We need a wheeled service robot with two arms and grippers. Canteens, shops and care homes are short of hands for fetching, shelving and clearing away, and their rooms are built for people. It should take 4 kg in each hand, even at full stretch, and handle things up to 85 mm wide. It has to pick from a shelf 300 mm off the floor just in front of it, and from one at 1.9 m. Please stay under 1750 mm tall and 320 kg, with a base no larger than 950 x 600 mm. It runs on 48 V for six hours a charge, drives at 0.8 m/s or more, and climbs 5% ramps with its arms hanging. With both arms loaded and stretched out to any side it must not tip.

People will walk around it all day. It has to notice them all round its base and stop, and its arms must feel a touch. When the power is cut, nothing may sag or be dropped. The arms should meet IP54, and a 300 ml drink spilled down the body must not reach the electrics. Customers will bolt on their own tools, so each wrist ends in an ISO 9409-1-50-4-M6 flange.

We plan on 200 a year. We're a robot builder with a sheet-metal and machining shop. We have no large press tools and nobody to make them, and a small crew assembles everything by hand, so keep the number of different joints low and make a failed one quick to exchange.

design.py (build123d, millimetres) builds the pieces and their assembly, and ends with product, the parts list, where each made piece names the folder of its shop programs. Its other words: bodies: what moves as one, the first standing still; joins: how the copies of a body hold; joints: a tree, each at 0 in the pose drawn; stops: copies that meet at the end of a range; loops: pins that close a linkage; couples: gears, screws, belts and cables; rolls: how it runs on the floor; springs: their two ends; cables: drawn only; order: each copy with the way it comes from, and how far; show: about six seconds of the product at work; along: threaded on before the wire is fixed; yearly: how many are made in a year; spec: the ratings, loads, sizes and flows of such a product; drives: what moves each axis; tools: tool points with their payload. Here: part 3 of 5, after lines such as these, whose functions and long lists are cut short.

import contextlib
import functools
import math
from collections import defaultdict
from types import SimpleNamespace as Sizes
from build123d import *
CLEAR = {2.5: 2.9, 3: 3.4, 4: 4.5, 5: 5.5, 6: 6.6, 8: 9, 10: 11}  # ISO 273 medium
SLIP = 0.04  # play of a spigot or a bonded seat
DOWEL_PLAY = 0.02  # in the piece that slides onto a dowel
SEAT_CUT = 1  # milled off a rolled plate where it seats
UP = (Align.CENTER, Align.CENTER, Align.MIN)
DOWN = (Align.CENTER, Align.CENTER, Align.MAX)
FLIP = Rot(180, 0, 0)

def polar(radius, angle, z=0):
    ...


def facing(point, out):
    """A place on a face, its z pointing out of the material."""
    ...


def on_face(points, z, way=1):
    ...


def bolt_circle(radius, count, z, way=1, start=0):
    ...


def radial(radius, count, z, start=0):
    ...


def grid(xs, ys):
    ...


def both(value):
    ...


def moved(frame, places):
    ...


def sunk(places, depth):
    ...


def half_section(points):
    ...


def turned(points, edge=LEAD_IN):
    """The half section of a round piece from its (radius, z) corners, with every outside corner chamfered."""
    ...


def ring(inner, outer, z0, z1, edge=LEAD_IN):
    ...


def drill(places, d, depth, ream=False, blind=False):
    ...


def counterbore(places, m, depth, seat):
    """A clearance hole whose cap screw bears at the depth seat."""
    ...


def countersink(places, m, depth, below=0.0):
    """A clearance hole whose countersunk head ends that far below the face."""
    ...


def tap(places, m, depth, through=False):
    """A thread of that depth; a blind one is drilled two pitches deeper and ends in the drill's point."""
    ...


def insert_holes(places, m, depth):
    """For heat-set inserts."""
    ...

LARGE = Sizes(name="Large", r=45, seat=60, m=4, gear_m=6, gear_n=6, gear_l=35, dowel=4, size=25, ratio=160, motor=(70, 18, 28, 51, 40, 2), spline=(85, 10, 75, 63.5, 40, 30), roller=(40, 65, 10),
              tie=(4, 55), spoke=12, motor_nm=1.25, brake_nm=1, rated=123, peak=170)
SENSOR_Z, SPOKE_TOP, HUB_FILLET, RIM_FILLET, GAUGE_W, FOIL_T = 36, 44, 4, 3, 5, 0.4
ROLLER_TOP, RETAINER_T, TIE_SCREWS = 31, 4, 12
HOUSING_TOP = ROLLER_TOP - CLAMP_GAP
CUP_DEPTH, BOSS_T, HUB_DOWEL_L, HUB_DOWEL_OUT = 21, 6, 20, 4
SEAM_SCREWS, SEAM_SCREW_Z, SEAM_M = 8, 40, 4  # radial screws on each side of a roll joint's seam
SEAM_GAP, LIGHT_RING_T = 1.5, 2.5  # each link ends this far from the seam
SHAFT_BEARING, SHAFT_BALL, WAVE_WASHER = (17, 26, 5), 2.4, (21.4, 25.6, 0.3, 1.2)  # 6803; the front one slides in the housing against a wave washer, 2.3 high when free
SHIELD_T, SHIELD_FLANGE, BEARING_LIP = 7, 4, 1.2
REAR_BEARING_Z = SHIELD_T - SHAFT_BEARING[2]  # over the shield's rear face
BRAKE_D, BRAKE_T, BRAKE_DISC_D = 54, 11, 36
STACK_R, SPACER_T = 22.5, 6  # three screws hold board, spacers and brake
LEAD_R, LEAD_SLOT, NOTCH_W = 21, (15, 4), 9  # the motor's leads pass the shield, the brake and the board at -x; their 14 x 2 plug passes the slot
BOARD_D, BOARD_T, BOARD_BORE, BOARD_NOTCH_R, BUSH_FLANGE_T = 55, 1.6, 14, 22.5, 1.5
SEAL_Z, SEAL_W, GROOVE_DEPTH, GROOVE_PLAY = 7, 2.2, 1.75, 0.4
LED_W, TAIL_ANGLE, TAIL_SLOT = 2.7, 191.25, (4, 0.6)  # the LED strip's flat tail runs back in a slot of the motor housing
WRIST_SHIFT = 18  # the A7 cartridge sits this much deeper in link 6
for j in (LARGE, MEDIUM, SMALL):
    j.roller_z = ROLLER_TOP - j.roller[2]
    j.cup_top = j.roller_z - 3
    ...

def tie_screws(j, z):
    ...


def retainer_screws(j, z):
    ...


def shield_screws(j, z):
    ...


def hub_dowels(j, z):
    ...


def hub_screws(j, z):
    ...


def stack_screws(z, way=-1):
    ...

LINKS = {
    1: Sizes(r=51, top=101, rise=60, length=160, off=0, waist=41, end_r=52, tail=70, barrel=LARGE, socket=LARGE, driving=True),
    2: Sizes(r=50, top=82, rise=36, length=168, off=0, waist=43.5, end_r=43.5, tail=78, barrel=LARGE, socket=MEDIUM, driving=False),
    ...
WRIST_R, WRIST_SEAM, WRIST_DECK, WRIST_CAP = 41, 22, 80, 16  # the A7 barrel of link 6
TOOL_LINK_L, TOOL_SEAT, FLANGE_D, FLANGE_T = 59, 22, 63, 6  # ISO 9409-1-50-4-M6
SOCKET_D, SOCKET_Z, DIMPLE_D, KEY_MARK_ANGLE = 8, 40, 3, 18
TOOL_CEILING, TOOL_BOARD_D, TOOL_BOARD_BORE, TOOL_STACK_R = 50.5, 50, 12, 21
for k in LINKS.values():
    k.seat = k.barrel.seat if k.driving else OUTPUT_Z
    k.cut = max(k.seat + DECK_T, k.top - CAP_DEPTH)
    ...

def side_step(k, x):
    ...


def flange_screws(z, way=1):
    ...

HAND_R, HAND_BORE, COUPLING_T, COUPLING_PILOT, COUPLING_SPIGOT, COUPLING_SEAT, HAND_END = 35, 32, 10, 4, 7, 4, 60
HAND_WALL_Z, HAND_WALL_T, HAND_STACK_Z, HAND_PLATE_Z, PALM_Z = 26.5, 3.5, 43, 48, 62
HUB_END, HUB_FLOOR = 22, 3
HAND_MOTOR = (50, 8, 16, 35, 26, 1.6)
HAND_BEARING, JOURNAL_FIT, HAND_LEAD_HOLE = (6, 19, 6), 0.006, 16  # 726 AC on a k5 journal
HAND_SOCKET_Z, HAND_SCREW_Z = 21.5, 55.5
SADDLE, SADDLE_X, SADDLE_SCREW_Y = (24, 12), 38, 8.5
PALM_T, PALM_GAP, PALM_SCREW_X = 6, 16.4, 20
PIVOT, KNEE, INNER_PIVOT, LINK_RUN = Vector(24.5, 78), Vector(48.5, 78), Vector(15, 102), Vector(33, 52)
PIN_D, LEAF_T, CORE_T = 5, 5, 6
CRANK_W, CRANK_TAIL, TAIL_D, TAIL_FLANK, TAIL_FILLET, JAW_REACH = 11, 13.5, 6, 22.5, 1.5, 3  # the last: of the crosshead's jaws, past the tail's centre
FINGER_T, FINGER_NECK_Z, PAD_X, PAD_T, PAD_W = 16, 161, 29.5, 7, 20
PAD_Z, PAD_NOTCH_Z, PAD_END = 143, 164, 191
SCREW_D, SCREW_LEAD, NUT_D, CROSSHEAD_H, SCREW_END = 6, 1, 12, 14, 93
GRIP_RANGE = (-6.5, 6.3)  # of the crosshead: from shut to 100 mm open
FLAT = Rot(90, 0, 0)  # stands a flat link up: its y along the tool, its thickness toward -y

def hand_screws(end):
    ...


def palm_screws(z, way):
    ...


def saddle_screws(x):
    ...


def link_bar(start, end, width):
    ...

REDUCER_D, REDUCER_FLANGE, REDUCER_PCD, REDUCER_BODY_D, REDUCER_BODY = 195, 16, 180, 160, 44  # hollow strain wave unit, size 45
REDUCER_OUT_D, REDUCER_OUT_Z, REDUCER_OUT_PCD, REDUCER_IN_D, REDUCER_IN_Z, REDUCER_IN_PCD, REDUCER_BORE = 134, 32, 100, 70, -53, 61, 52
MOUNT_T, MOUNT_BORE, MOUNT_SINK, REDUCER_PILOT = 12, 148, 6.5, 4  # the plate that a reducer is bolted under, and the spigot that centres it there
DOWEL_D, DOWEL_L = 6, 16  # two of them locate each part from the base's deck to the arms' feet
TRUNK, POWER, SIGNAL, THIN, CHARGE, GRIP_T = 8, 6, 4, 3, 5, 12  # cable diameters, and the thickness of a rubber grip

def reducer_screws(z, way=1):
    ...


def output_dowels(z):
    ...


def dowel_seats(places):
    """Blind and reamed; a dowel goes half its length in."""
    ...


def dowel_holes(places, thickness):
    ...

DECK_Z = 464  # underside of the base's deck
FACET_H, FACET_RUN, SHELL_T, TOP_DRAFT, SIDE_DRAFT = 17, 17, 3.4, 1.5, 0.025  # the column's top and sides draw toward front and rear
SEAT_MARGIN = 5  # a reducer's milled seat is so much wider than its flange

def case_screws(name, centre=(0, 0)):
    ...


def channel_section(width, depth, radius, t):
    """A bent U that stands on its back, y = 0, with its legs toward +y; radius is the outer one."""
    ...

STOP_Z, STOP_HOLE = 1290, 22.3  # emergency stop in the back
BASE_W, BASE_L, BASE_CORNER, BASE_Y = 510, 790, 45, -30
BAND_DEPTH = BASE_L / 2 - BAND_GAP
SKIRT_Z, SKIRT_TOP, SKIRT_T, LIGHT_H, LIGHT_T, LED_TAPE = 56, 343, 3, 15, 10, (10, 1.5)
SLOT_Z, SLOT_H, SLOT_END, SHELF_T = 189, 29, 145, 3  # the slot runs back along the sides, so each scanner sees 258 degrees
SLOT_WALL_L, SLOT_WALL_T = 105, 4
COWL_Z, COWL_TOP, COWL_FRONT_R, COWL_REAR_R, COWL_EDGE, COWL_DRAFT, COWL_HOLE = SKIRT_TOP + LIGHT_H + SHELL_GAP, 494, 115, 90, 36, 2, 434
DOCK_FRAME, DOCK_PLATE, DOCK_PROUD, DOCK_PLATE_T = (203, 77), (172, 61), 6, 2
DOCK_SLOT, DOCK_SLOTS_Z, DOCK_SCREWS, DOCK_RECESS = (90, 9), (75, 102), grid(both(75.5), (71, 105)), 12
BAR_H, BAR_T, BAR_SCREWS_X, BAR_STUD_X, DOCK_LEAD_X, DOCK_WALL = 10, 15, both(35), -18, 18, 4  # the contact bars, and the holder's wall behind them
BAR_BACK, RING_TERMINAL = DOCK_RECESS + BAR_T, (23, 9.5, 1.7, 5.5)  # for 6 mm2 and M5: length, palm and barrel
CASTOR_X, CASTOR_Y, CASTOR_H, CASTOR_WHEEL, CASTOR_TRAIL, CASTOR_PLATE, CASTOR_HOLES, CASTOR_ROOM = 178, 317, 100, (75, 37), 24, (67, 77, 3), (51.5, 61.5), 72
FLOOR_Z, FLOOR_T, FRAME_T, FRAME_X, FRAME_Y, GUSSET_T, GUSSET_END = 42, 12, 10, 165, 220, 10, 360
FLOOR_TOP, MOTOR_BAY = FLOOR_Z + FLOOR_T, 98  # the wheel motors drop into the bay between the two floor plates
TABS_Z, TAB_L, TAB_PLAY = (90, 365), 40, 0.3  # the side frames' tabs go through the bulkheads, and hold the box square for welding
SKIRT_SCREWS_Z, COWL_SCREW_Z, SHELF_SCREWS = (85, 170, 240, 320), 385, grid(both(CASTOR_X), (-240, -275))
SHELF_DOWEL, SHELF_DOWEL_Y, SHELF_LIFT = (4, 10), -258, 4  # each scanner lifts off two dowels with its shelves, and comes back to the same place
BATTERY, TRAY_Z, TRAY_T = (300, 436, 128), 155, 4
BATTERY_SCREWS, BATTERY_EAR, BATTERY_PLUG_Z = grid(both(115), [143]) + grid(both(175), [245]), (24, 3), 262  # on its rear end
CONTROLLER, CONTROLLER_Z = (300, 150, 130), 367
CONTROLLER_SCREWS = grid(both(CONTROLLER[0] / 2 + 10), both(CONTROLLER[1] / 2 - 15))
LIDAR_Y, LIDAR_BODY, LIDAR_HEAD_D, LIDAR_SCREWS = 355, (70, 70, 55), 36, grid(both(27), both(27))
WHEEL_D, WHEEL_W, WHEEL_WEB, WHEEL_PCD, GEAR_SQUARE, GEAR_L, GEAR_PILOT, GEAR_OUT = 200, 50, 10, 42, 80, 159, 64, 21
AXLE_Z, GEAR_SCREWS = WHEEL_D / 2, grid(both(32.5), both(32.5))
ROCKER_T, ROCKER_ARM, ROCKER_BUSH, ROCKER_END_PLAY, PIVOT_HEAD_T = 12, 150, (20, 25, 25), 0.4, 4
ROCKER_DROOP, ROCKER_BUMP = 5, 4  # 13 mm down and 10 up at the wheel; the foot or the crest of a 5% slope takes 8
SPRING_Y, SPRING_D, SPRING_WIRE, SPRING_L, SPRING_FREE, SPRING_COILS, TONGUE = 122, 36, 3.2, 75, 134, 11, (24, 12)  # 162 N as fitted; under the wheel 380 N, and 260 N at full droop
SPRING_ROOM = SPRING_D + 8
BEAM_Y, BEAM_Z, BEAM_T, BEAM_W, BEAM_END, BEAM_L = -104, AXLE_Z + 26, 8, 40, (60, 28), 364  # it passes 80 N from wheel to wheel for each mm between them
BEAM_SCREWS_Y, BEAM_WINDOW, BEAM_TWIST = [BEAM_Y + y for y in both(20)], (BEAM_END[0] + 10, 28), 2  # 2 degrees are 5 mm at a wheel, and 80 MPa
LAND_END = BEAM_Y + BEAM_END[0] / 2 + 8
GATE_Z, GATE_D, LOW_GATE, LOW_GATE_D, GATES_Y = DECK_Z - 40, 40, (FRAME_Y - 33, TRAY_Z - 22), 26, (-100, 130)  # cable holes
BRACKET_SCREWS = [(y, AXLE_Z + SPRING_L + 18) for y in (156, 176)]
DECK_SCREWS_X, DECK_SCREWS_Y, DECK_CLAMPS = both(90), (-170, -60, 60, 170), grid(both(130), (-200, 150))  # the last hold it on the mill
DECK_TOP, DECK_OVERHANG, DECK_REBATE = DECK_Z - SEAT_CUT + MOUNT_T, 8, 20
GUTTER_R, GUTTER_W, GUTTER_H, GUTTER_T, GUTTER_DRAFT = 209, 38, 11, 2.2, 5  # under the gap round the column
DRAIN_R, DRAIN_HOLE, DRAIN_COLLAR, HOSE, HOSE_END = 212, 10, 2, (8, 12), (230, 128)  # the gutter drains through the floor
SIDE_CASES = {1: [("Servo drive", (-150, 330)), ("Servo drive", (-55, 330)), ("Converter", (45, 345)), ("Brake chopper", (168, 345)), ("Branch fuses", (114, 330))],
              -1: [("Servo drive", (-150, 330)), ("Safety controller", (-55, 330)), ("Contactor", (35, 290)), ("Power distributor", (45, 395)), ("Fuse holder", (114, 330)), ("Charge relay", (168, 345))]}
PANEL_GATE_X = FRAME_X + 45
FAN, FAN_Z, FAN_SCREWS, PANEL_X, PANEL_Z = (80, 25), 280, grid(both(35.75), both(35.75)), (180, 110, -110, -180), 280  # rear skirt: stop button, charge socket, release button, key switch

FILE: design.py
def make_side_frame():
    """Drawn as it stands: x along the base, y up. Its top edge is milled and tapped after welding."""
    with BuildPart() as frame:
        with BuildSketch():
            with Locations((0, FLOOR_TOP)):
                Rectangle(2 * (FRAME_Y - FRAME_T), DECK_Z - FLOOR_TOP, align=(Align.CENTER, Align.MIN))
                RectangleRounded(MOTOR_BAY, 2 * (TRAY_Z - FLOOR_TOP), 5, mode=Mode.SUBTRACT)
            with Locations(grid(both(FRAME_Y - FRAME_T / 2), TABS_Z)):
                Rectangle(FRAME_T, TAB_L)
            with Locations((BEAM_Y, BEAM_Z + BEAM_T / 2)):
                RectangleRounded(*BEAM_WINDOW, 5, mode=Mode.SUBTRACT)
            with Locations((SPRING_Y, AXLE_Z + SPRING_L / 2 - 6)):
                RectangleRounded(SPRING_ROOM, SPRING_L + 46, 5, mode=Mode.SUBTRACT)
            with Locations([(y, GATE_Z) for y in GATES_Y]):
                Circle(GATE_D / 2, mode=Mode.SUBTRACT)
            with Locations([(y, LOW_GATE[1]) for y in both(LOW_GATE[0])]):
                Circle(LOW_GATE_D / 2, mode=Mode.SUBTRACT)
        extrude(amount=FRAME_T)
        tap(on_face([(-ROCKER_ARM, AXLE_Z)], FRAME_T), 10, FRAME_T, through=True)
        tap(on_face(BRACKET_SCREWS, FRAME_T), 8, FRAME_T, through=True)
        tap(on_face(sorted({p for cases in SIDE_CASES.values() for case in cases for p in case_screws(*case)}), FRAME_T), 4, FRAME_T, through=True)
        tap([facing((y, DECK_Z, FRAME_T / 2), (0, 1, 0)) for y in DECK_SCREWS_Y], 5, 16)
    return frame.part


def cowl_half_width(z):
    return BASE_W / 2 - (z - COWL_Z) * math.tan(math.radians(COWL_DRAFT))


def cover_screws(y, inset=0):
    """At one bulkhead's edges: the skirt's screws, and the cowl's."""
    skirt = [facing((side * (BASE_W / 2 - inset * SKIRT_T), y, z), (side, 0, 0)) for side in both(1) for z in SKIRT_SCREWS_Z]
    return skirt, [facing((side * (cowl_half_width(COWL_SCREW_Z) - inset * SHELL_T), y, COWL_SCREW_Z), (side, 0, 0)) for side in both(1)]


def make_bulkhead():
    """Drawn as it stands: x across the base, y up. Its top edge is milled, tapped and reamed after welding, in one set-up with the side frames'."""
    edge, ledge, shoulder = BASE_W / 2 - SKIRT_T, BASE_W / 2 - LIGHT_T - 4, COWL_SCREW_Z + 20
    outline = [(edge - 7, FLOOR_TOP), (edge, FLOOR_TOP + 7), (edge, SKIRT_TOP), (ledge, SKIRT_TOP), (ledge, COWL_Z + 2), *((cowl_half_width(z) - SHELL_T, z) for z in (COWL_Z + 2, shoulder)), (FRAME_X, DECK_Z)]
    with BuildPart() as bulkhead:
        with BuildSketch():
            Polygon(*outline, *((-x, y) for x, y in reversed(outline)), align=None)
            with Locations((0, TRAY_Z + TRAY_T)):
                Rectangle(BATTERY[0] + 4, BATTERY[2] + 3, align=(Align.CENTER, Align.MIN), mode=Mode.SUBTRACT)
            with Locations([(x, SLOT_Z + (SLOT_H + SHELF_LIFT) / 2) for x in both(FRAME_X + 50)]):
                Rectangle(100, SLOT_H + 2 * SHELF_T + SHELF_LIFT + 1, mode=Mode.SUBTRACT)  # the scanner looks back through these
            with Locations(grid(both(FRAME_X - FRAME_T / 2), TABS_Z)):
                Rectangle(FRAME_T + TAB_PLAY, TAB_L + TAB_PLAY, mode=Mode.SUBTRACT)
            with Locations((0, CONTROLLER_Z), (0, AXLE_Z)):
                RectangleRounded(180, 60, 20, mode=Mode.SUBTRACT)
            with Locations([(x, PANEL_Z) for x in both(PANEL_GATE_X)]):
                Circle(GATE_D / 2, mode=Mode.SUBTRACT)
        extrude(amount=FRAME_T)
        tap(on_face([(x, CONTROLLER_Z + y) for x, y in CONTROLLER_SCREWS], FRAME_T), 5, FRAME_T, through=True)
        tap(on_face(BATTERY_SCREWS, FRAME_T), 6, FRAME_T, through=True)
        tap(moved(FLAT.inverse(), sum(cover_screws(-FRAME_T / 2, 1), [])), 4, 9)
        tap([facing((x, DECK_Z, FRAME_T / 2), (0, 1, 0)) for x in DECK_SCREWS_X], 5, 16)
        dowel_seats([facing((0, DECK_Z, FRAME_T / 2), (0, 1, 0))])
    return bulkhead.part


def deck_screws():
    points = grid(both(FRAME_X - FRAME_T / 2), DECK_SCREWS_Y) + grid(DECK_SCREWS_X, both(FRAME_Y - FRAME_T / 2))
    return on_face([(x, y + BASE_Y) for x, y in points], MOUNT_T)


def deck_dowels(z, way):
    return on_face([(0, y + BASE_Y) for y in both(FRAME_Y - FRAME_T / 2)], z, way)


def gutter_screws(z):
    return bolt_circle(GUTTER_R, 4, z, 1, 45)


def make_base_deck():
    """The reducer's seat and pilot, the rebate that lies on the frame and the dowel holes are cut from below in one set-up."""
    width, length = (2 * (half + DECK_OVERHANG) for half in (FRAME_X, FRAME_Y))
    with BuildPart() as deck:
        with BuildSketch():
            with Locations((0, BASE_Y)):
                RectangleRounded(width, length, 10)
            Circle(MOUNT_BORE / 2, mode=Mode.SUBTRACT)
            with Locations(DECK_CLAMPS):
                Circle(4.5, mode=Mode.SUBTRACT)
        extrude(amount=MOUNT_T)
        with BuildSketch() as seats:
            with Locations((0, BASE_Y)):
                Rectangle(width, length)
                Rectangle(width - 2 * DECK_REBATE, length - 2 * DECK_REBATE, mode=Mode.SUBTRACT)
            Circle((REDUCER_D + SEAT_MARGIN) / 2)
        extrude(seats.sketch, amount=SEAT_CUT, mode=Mode.SUBTRACT)
        counterbore(reducer_screws(MOUNT_T), 6, MOUNT_T, MOUNT_SINK - SEAT_CUT)
        counterbore(deck_screws(), 5, MOUNT_T, 5.5)
        dowel_holes(deck_dowels(SEAT_CUT, -1), MOUNT_T - SEAT_CUT)
        tap(gutter_screws(MOUNT_T), 4, 7.5)
    return deck.part


def gutter_section(wall, top=GUTTER_H):
    """The trough's outside, or what lies that far inside it."""
    half = lambda z: GUTTER_W / 2 - wall - (GUTTER_H - z) * math.tan(math.radians(GUTTER_DRAFT))
    section = half_section([(GUTTER_R + side * half(z), z) for side, z in ((-1, wall), (1, wall), (1, top), (-1, top))])
    return section.fillet_2d(GUTTER_T + 3 - wall, section.vertices().group_by(Axis.Z)[0])


def make_gutter():
    """Catches what runs down the column or falls through the gap round it, and keeps it off the electrics: it holds 0.4 l, and its screws are set in sealant."""
    with BuildPart() as gutter:
        revolve(gutter_section(0), Axis.Z)
        revolve(gutter_section(GUTTER_T), Axis.Z, mode=Mode.SUBTRACT)
        drill(gutter_screws(GUTTER_T), CLEAR[4], GUTTER_T)
        drill(on_face([(DRAIN_R, 0)], GUTTER_T), DRAIN_HOLE, GUTTER_T)
    return gutter.part


def make_drain_nipple():
    """Its collar is cemented under the gutter's floor, z = 0."""
    spigot, tail, bore, end = (DRAIN_HOLE - SLIP) / 2, (HOSE[0] + SLIP) / 2, HOSE[0] / 2 - 1, -DRAIN_COLLAR - 16
    with BuildPart() as nipple:
        revolve(turned([(bore, GUTTER_T), (spigot, GUTTER_T), (spigot, 0), (spigot + 3, 0), (spigot + 3, -DRAIN_COLLAR), (tail, -DRAIN_COLLAR), (tail, end), (bore, end)]), Axis.Z)
    return nipple.part


def make_drain_hose():
    """Drawn as it hangs, outside the units on the frame's left side."""
    top = Vector(DRAIN_R, -BASE_Y, DECK_TOP - DRAIN_COLLAR)
    with BuildPart() as hose:
        with BuildLine():
            FilletPolyline(top, (top.X, top.Y, GATE_Z - 10), (*HOSE_END, SLOT_Z + 60), (*HOSE_END, FLOOR_Z), radius=5 * HOSE[1])
        with BuildSketch(Plane(top)):
            Circle(HOSE[1] / 2)
            Circle(HOSE[0] / 2, mode=Mode.SUBTRACT)
        sweep()
    return hose.part


def make_battery_tray():
    with BuildPart() as tray:
        with BuildSketch():
            Rectangle(2 * (FRAME_X - FRAME_T), 2 * (FRAME_Y - FRAME_T))
            RectangleRounded(180, 260, 30, mode=Mode.SUBTRACT)
            with Locations([(x, SPRING_Y) for x in both(FRAME_X + ROCKER_T / 2)]):
                RectangleRounded(SPRING_ROOM, SPRING_ROOM, 4, mode=Mode.SUBTRACT)
        extrude(amount=TRAY_T)
    return tray.part


def make_castor_gusset():
    low, top = CASTOR_H + FRAME_T, SLOT_Z - SHELF_T
    with BuildPart() as gusset:
        with BuildSketch():
            Polygon((-GUSSET_END, low), (-FRAME_Y, low), (-FRAME_Y, top), (70 - GUSSET_END, top), (-GUSSET_END, low + 20), align=None)
        extrude(amount=GUSSET_T)
        tap([facing((y, top, GUSSET_T / 2), (0, 1, 0)) for y in sorted({y for _, y in SHELF_SCREWS})], 4, 12)
        drill([facing((SHELF_DOWEL_Y, top, GUSSET_T / 2), (0, 1, 0))], SHELF_DOWEL[0], SHELF_DOWEL[1] - SHELF_T + 1.5, ream=True, blind=True)
    return gusset.part


def castor_screws(z):
    return on_face(grid(*(both(pitch / 2) for pitch in CASTOR_HOLES)), z, -1)


def make_castor_pad():
    with BuildPart() as pad:
        with BuildSketch():
            RectangleRounded(CASTOR_PLATE[0] + 9, CASTOR_PLATE[1] + 9, 8)
        extrude(amount=FRAME_T)
        tap(castor_screws(0), 8, FRAME_T, through=True)
    return pad.part


def make_castor_plate():
    width, length, t = CASTOR_PLATE
    with BuildPart() as plate:
        with BuildSketch(Plane.XY.offset(CASTOR_H)):
            RectangleRounded(width, length, 7)
        extrude(amount=-t)
        revolve(turned([(0, CASTOR_H - t), (25, CASTOR_H - t), (25, CASTOR_H - 10), (8, CASTOR_H - 10), (8, CASTOR_H - 16.1), (11, CASTOR_H - 16.1), (11, CASTOR_H - 19), (0, CASTOR_H - 19)], 0), Axis.Z)
        drill(castor_screws(CASTOR_H - t), CLEAR[8], t)
    return plate.part


def make_castor_fork():
    axle, inner = CASTOR_WHEEL[0] / 2, CASTOR_WHEEL[1] / 2 + 0.5
    with BuildPart() as fork:
        revolve(ring(8.1, 25, CASTOR_H - 16, CASTOR_H - 10.1), Axis.Z)
        with BuildSketch(Plane.YZ.offset(inner), Plane.YZ.offset(-inner - 3)):
            Polygon((-10, CASTOR_H - 14), (CASTOR_TRAIL - 5, axle - 3), (CASTOR_TRAIL + 7, axle), (CASTOR_TRAIL + 4, axle + 25), (10, CASTOR_H - 14), align=None)
            with Locations((CASTOR_TRAIL, axle)):
                Circle(9)
        extrude(amount=3)
        with Locations(Pos(0, CASTOR_TRAIL, axle) * Rot(0, 90, 0)):
            Cylinder(5, 2 * inner + 14)
    return fork.part


def make_castor_wheel():
    with BuildPart() as wheel:
        Cylinder(CASTOR_WHEEL[0] / 2, CASTOR_WHEEL[1])
        fillet(wheel.edges().filter_by(GeomType.CIRCLE), 6)
        Hole(5.05)
    return wheel.part


def make_rocker():
    """Drawn as it stands; the twist beam lies on a milled land behind its pivot, and its tail carries the spring and meets a stop each way."""
    half, droop = GEAR_SQUARE / 2, polar(1, ROCKER_DROOP)
    tail = AXLE_Z - (AXLE_Z - FLOOR_TOP - 2 * ROCKER_ARM * droop.Y) / droop.X
    with BuildPart() as rocker:
        with BuildSketch():
            Polygon((-ROCKER_ARM, AXLE_Z - 26), (-half - 6, AXLE_Z - half), (half + 6, AXLE_Z - half), (SPRING_Y - 25, tail), (ROCKER_ARM, tail), (ROCKER_ARM, AXLE_Z), (SPRING_Y - 25, AXLE_Z),
                    (half + 6, AXLE_Z + half), (-half - 6, AXLE_Z + half), (LAND_END, BEAM_Z + SEAT_CUT), (LAND_END, BEAM_Z), (-ROCKER_ARM, BEAM_Z), align=None)
            with Locations((-ROCKER_ARM, AXLE_Z)):
                Circle(26)
            with Locations((SPRING_Y, AXLE_Z)):
                RectangleRounded(TONGUE[0], 2 * TONGUE[1], 5)
            with Locations((0, AXLE_Z)):
                Circle(GEAR_PILOT / 2 + 0.15, mode=Mode.SUBTRACT)
        extrude(amount=ROCKER_T)
        drill(on_face([(-ROCKER_ARM, AXLE_Z)], ROCKER_T), ROCKER_BUSH[1], ROCKER_T, ream=True)
        drill(on_face([(x, AXLE_Z + y) for x, y in GEAR_SCREWS], ROCKER_T), CLEAR[6], ROCKER_T)
        tap([facing((y, BEAM_Z, ROCKER_T / 2), (0, 1, 0)) for y in BEAM_SCREWS_Y], 6, 14)
    return rocker.part


def beam_screws(z):
    return on_face(grid(both(FRAME_X + 1 + ROCKER_T / 2), BEAM_SCREWS_Y), z)


def make_twist_beam():
    """Joins the two rockers. They rise and fall together freely, but when the base leans it twists, and hands the far wheel's load to the near one."""
    with BuildPart() as beam:
        with BuildSketch() as outline:
            with Locations((0, BEAM_Y)):
                Rectangle(BEAM_L, BEAM_W)
                with GridLocations(BEAM_L - BEAM_END[1], 1, 2, 1):
                    Rectangle(BEAM_END[1], BEAM_END[0])
            fillet(outline.vertices().filter_by(lambda corner: abs(corner.Y - BEAM_Y) < BEAM_W / 2 + 1), (BEAM_END[0] - BEAM_W) / 2 - 1)
        extrude(amount=BEAM_T)
        drill(beam_screws(BEAM_T), CLEAR[6], BEAM_T)
    return beam.part


def make_rocker_pivot():
    journal, length = ROCKER_BUSH[0] / 2 - SLIP / 2, ROCKER_BUSH[2] + ROCKER_END_PLAY
    with BuildPart() as pivot:
        revolve(turned([(5.25, 0), (journal, 0), (journal, length), (16, length), (16, length + PIVOT_HEAD_T), (5.25, length + PIVOT_HEAD_T)]), Axis.Z)
    return pivot.part


def make_spring_bracket():
    seat, stop, half = AXLE_Z + SPRING_L, AXLE_Z + polar(2 * ROCKER_ARM, ROCKER_BUMP).Y, SPRING_ROOM / 2
    with BuildPart() as bracket:
        with BuildSketch():
            Polygon((SPRING_Y - half, seat), (SPRING_Y + half, seat), (SPRING_Y + half, stop), (SPRING_Y + 38, stop), (SPRING_Y + 66, seat), (SPRING_Y + 66, seat + 34), (SPRING_Y - 5, seat + 34), (SPRING_Y - half, seat + 15), align=None)
            with Locations((SPRING_Y, seat)):
                RectangleRounded(TONGUE[0], 2 * TONGUE[1], 5)
        extrude(amount=ROCKER_T)
        drill(on_face(BRACKET_SCREWS, ROCKER_T), CLEAR[8], ROCKER_T)
    return bracket.part


def make_wheel_spring():
    with BuildPart() as spring:
        revolve(ring(SPRING_D / 2 - SPRING_WIRE, SPRING_D / 2, 0, SPRING_L, 0), Axis.Z)
    return spring.part


def wheel_screws(z):
    return bolt_circle(WHEEL_PCD / 2, 6, z)


def make_wheel_motor_case():
    """Servo motor, brake, encoder and planetary gear in one square case; it mounts on z = 0."""
    with BuildPart() as case:
        with BuildSketch():
            RectangleRounded(GEAR_SQUARE, GEAR_SQUARE, 6)
        extrude(amount=-GEAR_L)
        revolve(ring(GEAR_PILOT / 2 - 3.9, GEAR_PILOT / 2, 0, ROCKER_T, 0), Axis.Z)
        tap(on_face(GEAR_SCREWS, 0), 6, 13)
    return case.part


def make_wheel_motor_output():
    with BuildPart() as output:
        revolve(turned([(0, 0.1), (GEAR_PILOT / 2 - 4, 0.1), (GEAR_PILOT / 2 - 4, GEAR_OUT), (12, GEAR_OUT), (12, GEAR_OUT + 3), (0, GEAR_OUT + 3)]), Axis.Z)
        tap(wheel_screws(GEAR_OUT), 6, 12)
    return output.part


def make_drive_wheel():
    r = WHEEL_D / 2
    with BuildPart() as wheel:
        revolve(turned([(12.05, 0), (r - 4, 0), (r, 4), (r, WHEEL_W - 4), (r - 4, WHEEL_W), (r - 20, WHEEL_W), (r - 22, WHEEL_WEB), (12.05, WHEEL_WEB)]), Axis.Z)
        drill(wheel_screws(WHEEL_WEB), CLEAR[6], WHEEL_WEB)
    return wheel.part


def make_battery():
    """Slides in from the rear like a drawer. Its end, z = 0, has four ears, a handle and the plug; y is the height."""
    width, length, height = BATTERY
    (ear, t), low = BATTERY_EAR, TRAY_Z + TRAY_T
    with BuildPart() as battery:
        with BuildSketch():
            with Locations((0, low)):
                RectangleRounded(width, height, 5, align=(Align.CENTER, Align.MIN))
        extrude(amount=-length)
        chamfer(battery.edges().group_by(Axis.Z)[0], 3)
        with BuildSketch():
            for x, z in BATTERY_SCREWS:
                link_bar(Vector(x, z), Vector(x, low + ear / 2) if z < low else Vector(math.copysign(width / 2 - ear, x), z), ear)
        extrude(amount=t)
        with BuildSketch(Plane.XZ.offset(-BATTERY_PLUG_Z - 5)):
            RectangleRounded(120, 76, 12)
            RectangleRounded(100, 56, 4, mode=Mode.SUBTRACT)
        extrude(amount=10)
        with Locations((width / 2 - 50, BATTERY_PLUG_Z, 0)):
            Box(40, 20, 16, align=UP)
        drill(on_face(BATTERY_SCREWS, t), CLEAR[6], t)
    return battery.part


def make_arm_controller():
    width, height, depth = CONTROLLER
    with BuildPart() as controller:
        Box(width + 40, height, 3, align=UP)
        Box(width, height, depth - 10, align=UP)
        with Locations((0, 0, depth - 10)):
            with GridLocations(20, 1, 14, 1):
                Box(3, height, 10, align=UP)
        drill(on_face(CONTROLLER_SCREWS, 3), CLEAR[5], 3)
    return controller.part


def lidar_screws(z):
    return on_face([(x, y - LIDAR_Y) for x, y in LIDAR_SCREWS], z)


def make_lidar():
    """Its body hangs under the shelf, z = 0; its head looks out of the slot."""
    with BuildPart() as lidar:
        with BuildSketch():
            RectangleRounded(*LIDAR_BODY[:2], 8)
        extrude(amount=-LIDAR_BODY[2])
        revolve(turned([(0, 0), (LIDAR_HEAD_D / 2, 0), (LIDAR_HEAD_D / 2, 8), (LIDAR_HEAD_D / 2 - 2, SLOT_H + 1), (0, SLOT_H + 1)]), Axis.Z)
        tap(on_face(LIDAR_SCREWS, 0), 4, 9)
    return lidar.part


def sight_line():
    """On the last ray that the frame leaves the front scanner: the bulkhead's corner, and the way on from there."""
    corner = Vector(FRAME_X + 0.5, -FRAME_Y)
    return corner, (corner - Vector(0, -LIDAR_Y)).normalized()


def slot_wall(side):
    """The place of the strip that closes one end of the slot, just behind that ray."""
    corner, way = sight_line()
    middle = corner + way * (SLOT_WALL_L / 2 + 5) + Vector(-way.Y, way.X) * SLOT_WALL_T / 2
    return Pos(side * middle.X, middle.Y, SLOT_Z) * Rot(0, 0, side * math.degrees(math.atan2(way.Y, way.X))) * Pos(0, SLOT_WALL_T / 2, 0) * FLAT


def make_slot_wall():
    with BuildPart() as wall:
        with BuildSketch():
            Rectangle(SLOT_WALL_L, SLOT_H - 0.2, align=(Align.CENTER, Align.MIN))
        extrude(amount=SLOT_WALL_T)
    return wall.part


def shelf_dowels(z):
    return on_face(grid(both(CASTOR_X), [SHELF_DOWEL_Y]), z)


def make_scanner_shelf():
    """Floor and roof of the scanner's slot; a wing on each side reaches back through the bulkhead."""
    inset = SKIRT_T + 0.3
    corner, way = sight_line()
    root = corner + Vector(0, 2 * SLOT_WALL_T)
    back = [corner - Vector(0, 0.3), root, root + way * BASE_W, Vector(BASE_W, BASE_L)]
    with BuildPart() as shelf:
        with BuildSketch():
            RectangleRounded(BASE_W - 2 * inset, BASE_L - 2 * inset, BASE_CORNER - inset)
            Polygon(*((p.X, p.Y) for p in back), *((-p.X, p.Y) for p in reversed(back)), align=None, mode=Mode.SUBTRACT)
            with Locations((0, -LIDAR_Y)):
                Circle(LIDAR_HEAD_D / 2 + 0.5, mode=Mode.SUBTRACT)
        extrude(amount=SHELF_T)
        drill(on_face(SHELF_SCREWS, SHELF_T), CLEAR[4], SHELF_T)
        drill(shelf_dowels(SHELF_T), SHELF_DOWEL[0] + DOWEL_PLAY, SHELF_T, ream=True)
        countersink(lidar_screws(SHELF_T), 4, SHELF_T)
    return shelf.part


def base_band(inset, t):
    """Half of a band round the base, that far inside the skirt's face."""
    return Pos(0, inset - BASE_L / 2) * channel_section(BASE_W - 2 * inset, BAND_DEPTH - inset, BASE_CORNER - inset, t)


def make_base_band(inset, t, height):
    with BuildPart() as band:
        extrude(base_band(inset, t), amount=height)
    return band.part


def dock_slots(grow=0):
    with Locations([(0, z) for z in DOCK_SLOTS_Z]):
        SlotOverall(DOCK_SLOT[0] + grow, DOCK_SLOT[1] + grow)


def skirt_openings(front):
    """What is cut out of the skirts' flat ends, as it is seen from outside."""
    with BuildSketch(mode=Mode.PRIVATE) as openings:
        if front:
            dock_slots(1)
            with Locations(DOCK_SCREWS):
                Circle(CLEAR[4] / 2)
        else:
            with Locations([(x, PANEL_Z) for x in PANEL_X]):
                Circle(STOP_HOLE / 2)
            with Locations([(x, FAN_Z + y) for x, y in FAN_SCREWS]):
                Circle(CLEAR[4] / 2)
            with Locations((0, FAN_Z), (0, AXLE_Z)):
                with GridLocations(1, 10, 1, 6):
                    SlotOverall(56, 6)
    return openings.sketch


def skirt_span(upper):
    return (SLOT_Z + SLOT_H, SKIRT_TOP) if upper else (SKIRT_Z, SLOT_Z + SLOT_H)


def make_skirt(front, upper):
    """Two bands meet in line with the scanner's slot"""
    low, high = skirt_span(upper)
    with BuildPart() as skirt:
        extrude(Pos(0, 0, low) * base_band(0, SKIRT_T), amount=high - low)
        with Locations((0, -SLOT_END, SLOT_Z)):
            Box(BASE_W + 2, BASE_L, SLOT_H, align=(Align.CENTER, Align.MAX, Align.MIN), mode=Mode.SUBTRACT)
        extrude(Plane.XZ * skirt_openings(front), amount=BASE_L, mode=Mode.SUBTRACT)
        countersink([place for place in cover_screws(FRAME_T / 2 - FRAME_Y)[0] if low < place.position.Z < high], 4, SKIRT_T)
    return skirt.part


def make_dock_frame():
    """The raised, bevelled arch round the charging plate."""
    with BuildPart() as frame:
        with BuildSketch():
            with Locations((0, SKIRT_Z)):
                RectangleRounded(DOCK_FRAME[0], 2 * DOCK_FRAME[1], 18)
        extrude(amount=DOCK_PROUD)
        chamfer(frame.edges().group_by(Axis.Z)[-1], 4)
        with BuildSketch():
            with Locations((0, SKIRT_Z)):
                RectangleRounded(DOCK_PLATE[0] + 1, 2 * DOCK_PLATE[1] + 1, 3)
        extrude(amount=DOCK_PROUD, mode=Mode.SUBTRACT)
        split(bisect_by=Plane.XZ.offset(-SKIRT_Z - 0.2), keep=Keep.BOTTOM)
    return frame.part


def make_dock_plate():
    with BuildPart() as plate:
        with BuildSketch():
            with Locations((0, SKIRT_Z + 0.2)):
                RectangleRounded(*DOCK_PLATE, 2.5, align=(Align.CENTER, Align.MIN))
            with BuildSketch(mode=Mode.SUBTRACT):
                dock_slots()
        extrude(amount=DOCK_PLATE_T)
        drill(on_face(DOCK_SCREWS, DOCK_PLATE_T), CLEAR[4], DOCK_PLATE_T)
    return plate.part


def bar_screws(levels, z):
    return on_face(grid(BAR_SCREWS_X, levels), z, -1)


def make_contact_holder():
    """Behind the skirt."""
    back, low, high = -BAR_BACK - DOCK_WALL, *DOCK_SLOTS_Z
    with BuildPart() as holder:
        with BuildSketch():
            with Locations((0, SKIRT_Z + 4)):
                RectangleRounded(DOCK_PLATE[0], DOCK_PLATE[1] - 4, 5, align=(Align.CENTER, Align.MIN))
        extrude(amount=-DOCK_RECESS)
        with BuildSketch():
            with Locations((0, (low + high) / 2)):
                RectangleRounded(DOCK_SLOT[0] + 2 * DOCK_WALL, high - low + BAR_H + 2 * DOCK_WALL + 2, 3)
        extrude(amount=back)
        with Locations([(0, z, 0) for z in DOCK_SLOTS_Z]):
            Box(DOCK_SLOT[0] + 0.4, BAR_H + 0.4, BAR_BACK, align=DOWN, mode=Mode.SUBTRACT)
        with Locations([(BAR_STUD_X - 7, z, 0) for z in DOCK_SLOTS_Z]):
            Box(DOCK_LEAD_X - BAR_STUD_X + 9, BAR_H + 0.4, -back, align=(Align.MIN, Align.CENTER, Align.MAX), mode=Mode.SUBTRACT)
        with BuildSketch(Plane.YZ.offset(DOCK_LEAD_X + CHARGE / 2 + 0.2)) as tongue:
            with Locations(((low + high) / 2, back)):
                Rectangle(high - low + 20, 32, align=(Align.CENTER, Align.MAX))
            with Locations([(z + side, back - 24) for z in DOCK_SLOTS_Z for side in both(CHARGE)]):
                Rectangle(2.5, 6, mode=Mode.SUBTRACT)
        extrude(tongue.sketch, amount=DOCK_WALL)
        drill(bar_screws(DOCK_SLOTS_Z, back), CLEAR[4], DOCK_WALL)
        insert_holes(on_face(DOCK_SCREWS, 0), 4, 10)
    return holder.part


def make_contact_bar():
    """Its back, z = 0, is tapped for the lead's terminal and for two screws that hold it."""
    with BuildPart() as bar:
        Box(DOCK_SLOT[0], BAR_H, BAR_T, align=UP)
        tap(on_face([(BAR_STUD_X, 0)], 0, -1), 5, 10)
        tap(bar_screws([0], 0), 4, 10)
    return bar.part


def make_ring_terminal():
    """Its palm lies on z = 0, and its lead leaves along x."""
    length, palm, t, barrel = RING_TERMINAL
    end, crimp = length - palm / 2, 8
    with BuildPart() as lug:
        with BuildSketch():
            Circle(palm / 2)
            Rectangle(palm / 2, palm, align=(Align.MIN, Align.CENTER))
            Circle(5.3 / 2, mode=Mode.SUBTRACT)
        extrude(amount=t)
        for x, width, height, radius in ((palm / 2, palm, t, 0.3), (end - crimp, barrel, barrel, 2.7), (end, barrel, barrel, 2.7)):
            with BuildSketch(Plane.YZ.offset(x)):
                RectangleRounded(width, height, radius, align=(Align.CENTER, Align.MIN))
        loft(ruled=True)
        with Locations(Pos(end, 0, barrel / 2) * Rot(0, 90, 0)):
            Cylinder(1.9, crimp, align=DOWN, mode=Mode.SUBTRACT)
    return lug.part


@functools.cache
def cowl_body(wall, low=COWL_Z):
    """Drawn about the yaw axis."""
    slope = math.tan(math.radians(COWL_DRAFT))
    taper = lambda size: [(side * (size / 2 - wall - (z - COWL_Z) * slope), z) for side, z in ((-1, low), (1, low), (1, COWL_TOP - wall), (-1, COWL_TOP - wall))]
    with BuildPart(mode=Mode.PRIVATE) as body:
        with BuildSketch(Plane.YZ) as profile:
            Polygon(*((y + BASE_Y, z) for y, z in taper(BASE_L)), align=None)
            for end, radius in ((0, COWL_FRONT_R), (-1, COWL_REAR_R)):
                fillet(profile.vertices().filter_by_position(Axis.Y, COWL_TOP - wall - 0.01, COWL_TOP).sort_by(Axis.X)[end], radius - wall)
        extrude(amount=BASE_W, both=True)
        with BuildSketch(Plane.XZ):
            Polygon(*((side * (cowl_half_width(z) - wall), z) for side, z in ((-1, low), (1, low), (1, COWL_TOP + 9), (-1, COWL_TOP + 9))), align=None)
        extrude(amount=BASE_L, both=True, mode=Mode.INTERSECT)
        fillet([e for e in body.edges() if abs(e.center().X) > 100 and e.center().Z > low + 1], COWL_EDGE - wall)
    return body.part


def cowl_screws():
    return [place for y in both(FRAME_Y - FRAME_T / 2) for place in cover_screws(BASE_Y + y)[1]]


def make_cowl():
    with BuildPart() as cowl:
        add(cowl_body(0))
        add(cowl_body(SHELL_T), mode=Mode.SUBTRACT)
        with Locations((0, 0, COWL_TOP)):
            Cylinder(COWL_HOLE / 2, 30, mode=Mode.SUBTRACT)
        countersink(cowl_screws(), 4, SHELL_T + 0.2, 0.2)
    return cowl.part


def make_fan():
    side, depth = FAN
    with BuildPart() as fan:
        with BuildSketch():
            RectangleRounded(side, side, 4)
            Circle(side / 2 - 2, mode=Mode.SUBTRACT)
            Circle(side / 5)
            with PolarLocations(side / 3, 7):
                Rectangle(side / 3, 6)
        extrude(amount=-depth)
        drill(on_face(FAN_SCREWS, 0), 4, depth)
    return fan.part


def make_panel_unit(head, length):
    """A switch or socket for a 22 mm panel hole; its collar bears on z = 0."""
    with BuildPart() as unit:
        revolve(turned([(0, -length), (11, -length), (11, 0), (14.5, 0), (14.5, 4), (10, 4), (10, head), (0, head)]), Axis.Z)
    return unit.part


# ---------------------------------------------------------------- fitting: where each copy sits, what it moves with, how it goes in

PLACES, BODIES = defaultdict(list), defaultdict(list)
JOINS, JOINTS, COUPLES, LOOPS, DRIVES, TOOLS, STOPS, SPRINGS, WHEELS, CABLES, ORDER = ([] for _ in range(11))
BENCHES = [ORDER]
CAP, BUTTON, SUNK = "Cap screw", "Button screw", "Sunk screw"
X, Y, Z = Vector(1, 0, 0), Vector(0, 1, 0), Vector(0, 0, 1)


def xyz(vector):
    return [round(v, 4) + 0 for v in vector]


def axis_of(place):
    return Plane(place).z_dir


def at(frame, *point):
    return (frame * Pos(*point)).position


def sided(place, side):
    """A place in a left-hand link as it lies in the right-hand one."""
    plane = Plane(place)
    return Location(Plane(*(Vector(v.X, side * v.Y, v.Z) for v in (plane.origin, plane.x_dir, plane.z_dir))))

def copy(name, body, place, **joins):
    PLACES[name].append(place)
    new = f"{name}-{len(PLACES[name])}"
    BODIES[body].append(new)
    JOINS.extend([new, other, kind] for kind, others in joins.items() for other in (others if isinstance(others, list) else [others]))
    return new


def copies(name, piece):
    return [place * piece for place in PLACES[name]]


def fit(copies, way=None, travel=0, **words):
    BENCHES[-1].append({"put": copies, **({"from": xyz(way), "travel": travel} if way else {}), **words})


def put(name, body, place, way=None, travel=0, **joins):
    new = copy(name, body, place, **joins)
    fit([new], way, travel)
    return new


def fasten(kind, m, length, body, places, sink=0, via=()):
    """Screws whose heads bear at the places, or that deep under them; via: their way on out of a narrow room."""
    by_way = defaultdict(list)
    for place in sunk(places, sink):
        by_way[tuple(xyz(axis_of(place)))].append(copy(f"{kind} M{m}x{length}", body, place))
    for way, screws in by_way.items():
        if via:
            fit(screws, path=[xyz(move) for move in (Vector(way) * (length + sink + 5), *via)])
        else:
            fit(screws, Vector(way), length + sink + 5)
    return [screw for screws in by_way.values() for screw in screws]


@contextlib.contextmanager
def aside(name, way=None, travel=0, **words):
    """What is put inside is built on a bench of its own, and then goes in as one."""
    BENCHES.append([])
    yield
    ORDER.append({"group": name, "steps": BENCHES.pop()})
    fit([f"@{name}"], way, travel, **words)


def bearing(name, outer_body, inner_body, place, way, travel, **joins):
    rings = [copy(f"{name} outer ring", outer_body, place, **joins), copy(f"{name} inner ring", inner_body, place)]
    fit(rings, way, travel)
    return rings


def joint(name, on, moves, frame, kind="hinge", **words):
    JOINTS.append({"name": name, "type": kind, "on": on, "moves": moves, "at": xyz(frame.position), "axis": xyz(axis_of(frame)), **words})


def lead(d, *runs, finish="black rubber"):
    """A cable along runs of (body, frame, corner, corner, ...); it rounds each corner at three diameters. Plugs and ties are left out"""
    corners = [(body, at(frame, *point)) for body, frame, *points in runs for point in points]
    legs = [b - a for (_, a), (_, b) in zip(corners, corners[1:])]
    stations = [(*corners[0], legs[0])]
    for (body, corner), before, after in zip(corners[1:], legs, legs[1:]):
        room = min(0.95 * (corner - stations[-1][1]).length, (0.95 if after is legs[-1] else 0.7) * after.length)
        back = min(3.2 * d * math.tan(math.radians(before.get_angle(after)) / 2), room)
        stations += [(body, corner - before.normalized() * back, before), (body, corner + after.normalized() * back, after)] if back > 0.3 else [(body, corner, after)]
    stations.append((*corners[-1], legs[-1]))
    CABLES.append({"d": d, "finish": finish, "through": [[body, xyz(point), xyz(way.normalized())] for body, point, way in stations]})


def fit_board(name, body, frame, face, spacers, bushed=False):
    """A board under the level face, on spacers that are soldered to it; its parts look toward -z."""
    up = axis_of(frame)
    with aside(f"{name} {len(PLACES[name]) + 1}", -up, 30):
        board = put(name, body, frame * Pos(0, 0, face - SPACER_T) * FLIP)
        fit([copy("Board spacer", body, frame * place, solder=board) for place in spacers(face)], up, 10)
        if bushed:
            put("Tube bush", body, frame * Pos(0, 0, face - SPACER_T - BOARD_T), -up, 10, glue=board)


def fit_dowels(body, places, host):
    """Each is pressed half its length into the face."""
    fit([copy("Frame dowel", body, place, press=host) for place in sunk(places, DOWEL_L / 2)], axis_of(places[0]), DOWEL_L)


def fit_locating_pins(body, frame, plate):
    """Pressed into the plate on the bench, so that no press force goes through the reducer's bearing."""
    pins = zip(("Round locating pin", "Diamond locating pin"), output_dowels(REDUCER_OUT_Z))
    fit([copy(name, body, frame * Pos(place.position) * FLIP, press=plate) for name, place in pins], -axis_of(frame), DOWEL_L)


def brake_names(j):
    return [f"{j.name} brake {part}" if j is not LARGE else f"Brake {part}" for part in ("body", "disc")]


def fit_cartridge(name, j, on, moves, frame, angle, limits, speed, light, shift=0):
    """One arm joint from the drive board to the torque sensor, standing at that angle."""
    up, out, rotor, size = axis_of(frame), frame * Rot(0, 0, angle), f"{name} rotor", j.name
    level = lambda z, base=frame: base * Pos(0, 0, z)
    housing = put(f"{size} motor housing", on, frame)
    stator = put(f"{size} stator", on, level(j.stack_top), -up, 60, glue=housing)
    put("Wave washer", on, level(j.front_z + SHAFT_BEARING[2]), -up, 60)
    with aside(f"{name} rotor", -up, 90):
        shaft = put(f"{size} rotor shaft", rotor, frame)
        magnets = put(f"{size} rotor", rotor, level(j.stack_top), -up, 70, glue=shaft)
        JOINS.append([bearing("Rotor bearing", on, rotor, level(j.front_z), up, 25)[1], shaft, "press"])
    with aside(f"{name} end shield", -up, 40):
        shield = put(f"{size} end shield", on, level(-j.seat))
        put("Lead bush", on, level(-j.seat) * Pos(-LEAD_R, 0, 0), up, 20, glue=shield)
    fasten(SUNK, 3, 10, on, moved(frame, shield_screws(j, -j.seat)), 0.1)
    JOINS.append([bearing("Rotor bearing", on, rotor, level(REAR_BEARING_Z - j.seat), -up, 25)[1], shaft, "press"])
    put("Snap ring", rotor, level(REAR_BEARING_Z - j.seat), -up, 20)
    body, disc = brake_names(j)
    fit([copy(body, on, level(-j.seat)), copy(disc, rotor, level(-j.seat), glue=shaft)], -up, 30)
    put("Motor encoder ring", rotor, level(-j.seat - BRAKE_T), -up, 20, glue=shaft)
    cam = put(f"{size} wave generator", rotor, frame, up, 40, glue=shaft)
    put("Cam seal", rotor, level(j.spline_top + 1.5), up, 15, press=cam)
    gears = [cam, copy(f"{size} flexspline", moves, out), copy(f"{size} circular spline", on, frame)]
    fit(gears[1:], up, 40)
    with aside(f"{name} output bearing", up, 50):
        gear_housing = put(f"{size} gear housing", on, frame)
        strip = copy(f"{size} LED strip", on, level(shift - LED_W / 2), glue=gear_housing)
        fit([strip], in_place="wound")
        put(f"{light} light ring", on, level(shift + 0.15 - SEAM_GAP), -up, 40, glue=strip)
        put(f"{size} seam seal", on, level(SEAL_Z + shift), up, 40)
        roller = bearing(f"{size} roller bearing", on, moves, level(j.roller_z), up, 20)
        hub = put(f"{size} output hub", moves, out, -up, 50, press=roller[1])
        fit([copy(f"{size} hub dowel", moves, place, press=hub) for place in moved(out, hub_dowels(j, j.cup_top - HUB_DOWEL_OUT))], -up, 25)
    fasten(CAP, *j.tie, on, moved(frame, tie_screws(j, HOUSING_TOP)))
    put(f"{size} bearing retainer", on, level(ROLLER_TOP), up, 20)
    fasten(SUNK, j.tie[0], j.retainer_l, on, moved(frame, retainer_screws(j, ROLLER_TOP + RETAINER_T)))
    sensor = put(f"{size} torque sensor", moves, out, up, 20)
    put(f"{size} gauge foil", moves, level(SPOKE_TOP, out), up, 20, glue=sensor)
    fasten(CAP, j.gear_m, j.gear_l, moves, moved(out, hub_screws(j, SPOKE_TOP)))
    tube = put(f"{size} wire tube", moves, level(j.tube_z, out), up, 140, glue=hub)
    put("Output encoder ring", moves, level(j.board_z + 1.5, out), -up, 20, glue=tube)
    fit_board("Drive board", on, frame, -j.seat - BRAKE_T, stack_screws, bushed=True)
    fasten(CAP, 2.5, 25, on, moved(frame, stack_screws(j.board_z - BOARD_T)))
    joint(name, on, moves, frame, range=[limit - angle for limit in limits])
    joint(rotor, on, rotor, frame)
    COUPLES.append({"follows": rotor, "drive": name, "ratio": -j.ratio, "between": gears[:2], "unit": True})
    DRIVES.append({"joint": name, "by": [stator, magnets], "rated": j.rated, "peak": j.peak, "speed": speed, "brake": True})


def fit_finger(name, palm, hand, crosshead):
    """One parallelogram, on the +x side of that frame; returns the pins that go through the palm."""
    knuckle, finger, inner = f"{name} knuckle", f"{name} finger", f"{name} inner link"
    across = Plane(hand).y_dir
    flat = lambda y: hand * Pos(0, y, 0) * FLAT
    pin = lambda point, length: flat(length / 2) * Pos(point)
    with aside(name, Plane(hand).x_dir, 60):
        leaves = [put("Outer link", knuckle, flat(CORE_T / 2 + LEAF_T)), put("Inner link", inner, flat(CORE_T / 2 + LEAF_T), -across, 20)]
        crank = put("Crank", knuckle, flat(CORE_T / 2), -across, 20)
        tip = put("Finger", finger, flat(FINGER_T / 2), -across, 30)
        put("Finger pad", finger, hand * Location(Plane((PAD_X + PAD_T, 0, 0), -Y, -X)), -Plane(hand).x_dir, 20, glue=tip)
        leaves += [put("Outer link", knuckle, flat(-CORE_T / 2), -across, 20), put("Inner link", inner, flat(-CORE_T / 2), -across, 20)]
        put("Link pin", knuckle, pin(KNEE, FINGER_T), -across, 25, press=[crank, *leaves[::2]])
        put("Link pin", knuckle, pin(PIVOT + LINK_RUN, FINGER_T), -across, 25, press=leaves[::2])
        put("Link pin", inner, pin(INNER_PIVOT + LINK_RUN, FINGER_T), -across, 25, press=leaves[1::2])
    joint(knuckle, palm, knuckle, pin(PIVOT, 0))
    joint(finger, knuckle, finger, pin(PIVOT + LINK_RUN, 0))
    joint(inner, palm, inner, pin(INNER_PIVOT, 0))
    LOOPS.append({"between": [inner, finger], "at": xyz(pin(INNER_PIVOT + LINK_RUN, 0).position), "axis": xyz(across)})
    LOOPS.append({"between": [crosshead, knuckle], "type": "slot", "at": xyz(pin(PIVOT - (CRANK_TAIL, 0), 0).position), "axis": xyz(across), "along": xyz(Plane(hand).x_dir)})
    return [pin(point, 28) for point in (PIVOT, INNER_PIVOT)]


def fit_gripper(name, palm, flange, side):
    up, hand, grip, spindle = axis_of(flange), flange * Rot(0, 0, 45 * side), f"{name} grip", f"{name} grip screw"
    level = lambda z: hand * Pos(0, 0, z)
    coupling = put("Hand coupling", palm, flange, up, 20)
    put("Hand lead bush", palm, flange * Pos(0, 0, -COUPLING_PILOT), up, 25, glue=coupling)
    fasten(CAP, 6, 12, palm, moved(flange, flange_screws(COUPLING_T + COUPLING_SPIGOT)), COUPLING_T + COUPLING_SPIGOT - COUPLING_SEAT)
    with aside(f"{name} hand motor", up, 20):
        housing = put("Hand housing", palm, flange)
        stator = put("Hand stator", palm, level(HAND_STACK_Z), up, 40, glue=housing)
        put("Lead bush", palm, flange * Pos(-LEAD_R, 0, HAND_WALL_Z + HAND_WALL_T - SHIELD_T), -up, 25, glue=housing)
        saddle = put("Socket saddle", palm, flange, Plane(flange).x_dir, 15)
        fasten(CAP, 2.5, 8, palm, moved(flange, saddle_screws(SADDLE_X)))
        put("Tool socket", palm, flange * radial(SADDLE_X, 1, HAND_SOCKET_Z)[0], Plane(flange).x_dir, 15, glue=saddle)
        with aside(f"{name} hand", up, 50):
            end_plate = put("Hand end plate", palm, hand)
            rings = [bearing("Spindle bearing", palm, spindle, level(HAND_PLATE_Z), -up, 15, press=end_plate)[1]]
            put("Spindle spacer", spindle, level(HAND_PLATE_Z + HAND_BEARING[2]), up, 15)
            rings.append(bearing("Spindle bearing", palm, spindle, level(PALM_Z - HAND_BEARING[2]), up, 15, press=end_plate)[1])
            with aside(f"{name} spindle", up, 50):
                screw, nut = copy("Lead screw", spindle, hand, press=rings), copy("Lead nut", grip, level(PIVOT.Y - CROSSHEAD_H / 2))
                fit([screw, nut])
                put("Crosshead", grip, hand * Pos(0, PALM_GAP / 2 - 0.2, PIVOT.Y) * FLAT, -up, 70, glue=nut)
            with aside(f"{name} hand rotor", -up, 40):
                hub = put("Hand rotor hub", spindle, hand, press=screw)
                magnets = put("Hand rotor", spindle, level(HAND_STACK_Z), -up, 30, glue=hub)
                put("Output encoder ring", spindle, level(HAND_WALL_Z - 4.3), -up, 10, glue=hub)
            fasten(CAP, 3, 10, spindle, moved(hand, on_face([(0, 0)], HUB_END, -1)))
            plates = [put("Palm plate", palm, hand * Rot(0, 0, turn) * Pos(0, -PALM_GAP / 2, 0) * FLAT, up, 60) for turn in (0, 180)]
            fasten(CAP, 3, 16, palm, moved(hand, palm_screws(HAND_PLATE_Z, -1)), 4)
            for number in (1, 2):
                for place in fit_finger(f"{name} {number}", palm, hand * Rot(0, 0, 180 * number), grip):
                    put("Palm pin", palm, place, axis_of(place), 35, press=plates)
        fasten(SUNK, 3, 6, palm, moved(flange, hand_screws(True)), 0.1)
        fit_board("Drive board", palm, flange, HAND_WALL_Z, stack_screws)
        fasten(CAP, 2.5, 10, palm, moved(flange, stack_screws(HAND_WALL_Z - SPACER_T - BOARD_T)))
    fasten(SUNK, 3, 6, palm, moved(flange, hand_screws(False)), 0.1)
    joint(grip, palm, grip, level(PIVOT.Y), "slide", range=list(GRIP_RANGE))
    joint(spindle, palm, spindle, level(PALM_Z))
    COUPLES.append({"follows": spindle, "drive": grip, "ratio": -360 / SCREW_LEAD, "between": [screw, nut], "unit": True})
    DRIVES.append({"joint": grip, "by": [stator, magnets], "rated": 770, "peak": 1000, "speed": 26})  # 100 and 130 N at each pad; the board limits the peak
    TOOLS.append({"on": plates[0], "at": xyz(at(hand, 0, 0, PAD_NOTCH_Z)), "payload_kg": PAYLOAD})


AXES = {1: (86, (-160, 160), 120), 2: (-94, (-130, 130), 120), 3: (105.5, (-170, 170), 140), 4: (3.5, (-107, 154), 140),
        5: (-42.5, (-170, 170), 280), 6: (74.5, (-80, 260), 280), 7: (83.5, (-170, 170), 280)}
LIGHT_RINGS = {1: "Shoulder", 2: "Shoulder", 3: "Elbow", 4: "Elbow", 5: "Forearm", 6: "Wrist", 7: "Wrist"}
PAYLOAD = 4
# the two leads from board to board: diameter, place beside the axis, plug on the board, and colour; their cores lie loose, so that they twist easily
ARM_LEADS = [(3.5, 1.4, (0, 17), "black rubber"), (2.5, -1.7, (13, 13), "green rubber")]
GAUGE_LEAD_R, GAUGE_PLUG_X = 4.2, 15.5


def seam_screws(body, frame, outside, j, z):
    wall = outside - j.r
    fasten(SUNK, SEAM_M, 8 if wall < 4.5 else 12, body, moved(frame, radial(outside, SEAM_SCREWS, z)), 0.4)


def wire_cartridge(on, moves, frame, out, j, shift):
    """The motor's, the brake's and the LED strip's leads reach the board through its notch, the gauges' through the wire tube."""
    plugs, shield = j.board_z - BOARD_T - 1, SHIELD_T - j.seat
    lead(2.5, (on, frame, (-LEAD_R, 0, j.stack_top - j.motor[1] - 5), (-LEAD_R, 0, -j.seat - 5), (-BOARD_NOTCH_R - 1.6, 0, j.board_z + 3), (-BOARD_NOTCH_R - 1.6, 0, plugs)), finish="red rubber")
    lead(1.2, (on, frame, (-BOARD_NOTCH_R - 3.5, 3, -j.seat - BRAKE_T / 2), (-BOARD_NOTCH_R - 3.5, 3, plugs)), finish="blue rubber")
    tail = [polar(r, TAIL_ANGLE, z) for r, z in ((j.r - 0.27, shift - LED_W / 2), (j.r - 0.27, shield + 1), (LEAD_R, shield + 1), (LEAD_R, -j.seat - 5), (BOARD_NOTCH_R + 3.5, j.board_z + 3), (BOARD_NOTCH_R + 3.5, plugs))]
    lead(0.3, (on, frame, *tail[:2], *((p.X, -3, p.Z) for p in tail[2:])), finish="#c8862a plastic")
    over, between = SPOKE_TOP + 3.5, 180 / j.gear_n
    mouth = (frame.inverse() * out * Pos(polar(GAUGE_LEAD_R, between))).position
    lead(1.2, (moves, out, polar(j.hub_r + 2, between, SPOKE_TOP + FOIL_T), polar(j.hub_r - 4, between, over + 3), polar(GAUGE_LEAD_R, between, over + 3), polar(GAUGE_LEAD_R, between, SPOKE_TOP - 10)),
         (on, frame, mouth + Z * (j.tube_z + 25), (GAUGE_LEAD_R, 0, j.tube_z + 5), (GAUGE_LEAD_R, 0, plugs - 3.5), (GAUGE_PLUG_X, 0, plugs - 3.5)), finish="white rubber")


def wire_arm(body, side, cartridges, links, flange):
    """A power lead and a signal lead from each drive board, through that joint's wire tube, to the next board."""
    hand_board, tool = HAND_WALL_Z - SPACER_T - BOARD_T, flange * Pos(0, 0, -TOOL_LINK_L - FLANGE_T)
    tool_plugs = TOOL_CEILING - SPACER_T - BOARD_T - 5
    for number, (frame, out, j) in enumerate(cartridges, 1):
        wire_cartridge(body(number - 1), body(number), frame, out, j, WRIST_SHIFT * (number == 7))
        k, back = LINKS.get(number), j.board_z - BOARD_T - 5
        tube = Location(Plane(frame.position, Plane(links[number]).y_dir if k else Plane(tool).x_dir, axis_of(frame)))
        for d, beside, (x, y), finish in ARM_LEADS:
            if not k:
                run = [(tool, (beside, 0, tool_plugs - 3), (-x, y, tool_plugs + 1))]
            elif k.driving:
                level = BOARD_T + 5 - k.barrel.board_z
                run = [(links[number], (k.length - 62, side * k.off + beside, k.rise), (k.deck_end + 4, side * side_step(k, k.deck_end) + beside, level - 3), (x + 4, -y, level))]
            else:
                level = k.cut + 7
                over = (links[number], (0, beside, level), (k.deck_end + 2, side * side_step(k, k.deck_end) + beside, level))
                after, _, next_j = cartridges[number]
                end = next_j.board_z - BOARD_T - 5
                run = [over, (after, (x, y, end - 14), (x, y, end + 2)) if k.socket else (after, (-54, beside, end + 28), (-29.5, beside, end + 19), (-29.5, beside, end - 1), (x, y, end - 1))]
            lead(d, (body(number - 1), frame, (x, -y, back)), (body(number - 1), tube, (beside, 0, back)), (body(number), tube, (beside, 0, 0)), *((body(number), *part) for part in run), finish=finish)
    under_hand = hand_board - 6
    for d, beside, (x, y), finish in ARM_LEADS:
        lead(d, (body(7), tool, (-x, -y, tool_plugs), (beside, -1, tool_plugs)), (body(7), flange, (beside, -1, under_hand), (x, y, under_hand)), finish=finish)
    lead(2, (body(7), flange, (-LEAD_R, 0, HAND_STACK_Z - HAND_MOTOR[1] - 4), (-LEAD_R, 0, HAND_WALL_Z - 3), (-BOARD_NOTCH_R - 1.6, 0, hand_board + 1), (-BOARD_NOTCH_R - 1.6, 0, hand_board - 1)), finish="red rubber")
    lead(2, (body(7), tool, (TOOL_STACK_R - 2, 0, SOCKET_Z + 1), (WRIST_R - 6, 0, SOCKET_Z + 1)), finish="grey rubber")
    round_board = [polar(BOARD_D / 2 + 1, a, HAND_SOCKET_Z + 2) for a in (150, 120, 90, 60, 30)]
    lead(2, (body(7), tool, (-14, 2, tool_plugs + 1), (-2, 3, tool_plugs + 1)),
         (body(7), flange, (-2, 3, under_hand), (-BOARD_NOTCH_R - 3.5, 2, under_hand), (-BOARD_NOTCH_R - 3.5, 2, HAND_SOCKET_Z + 2), *round_board, (HAND_R - 6, 0, HAND_SOCKET_Z + 1.5), (SADDLE_X - 6, 0, HAND_SOCKET_Z + 1.5)), finish="grey rubber")
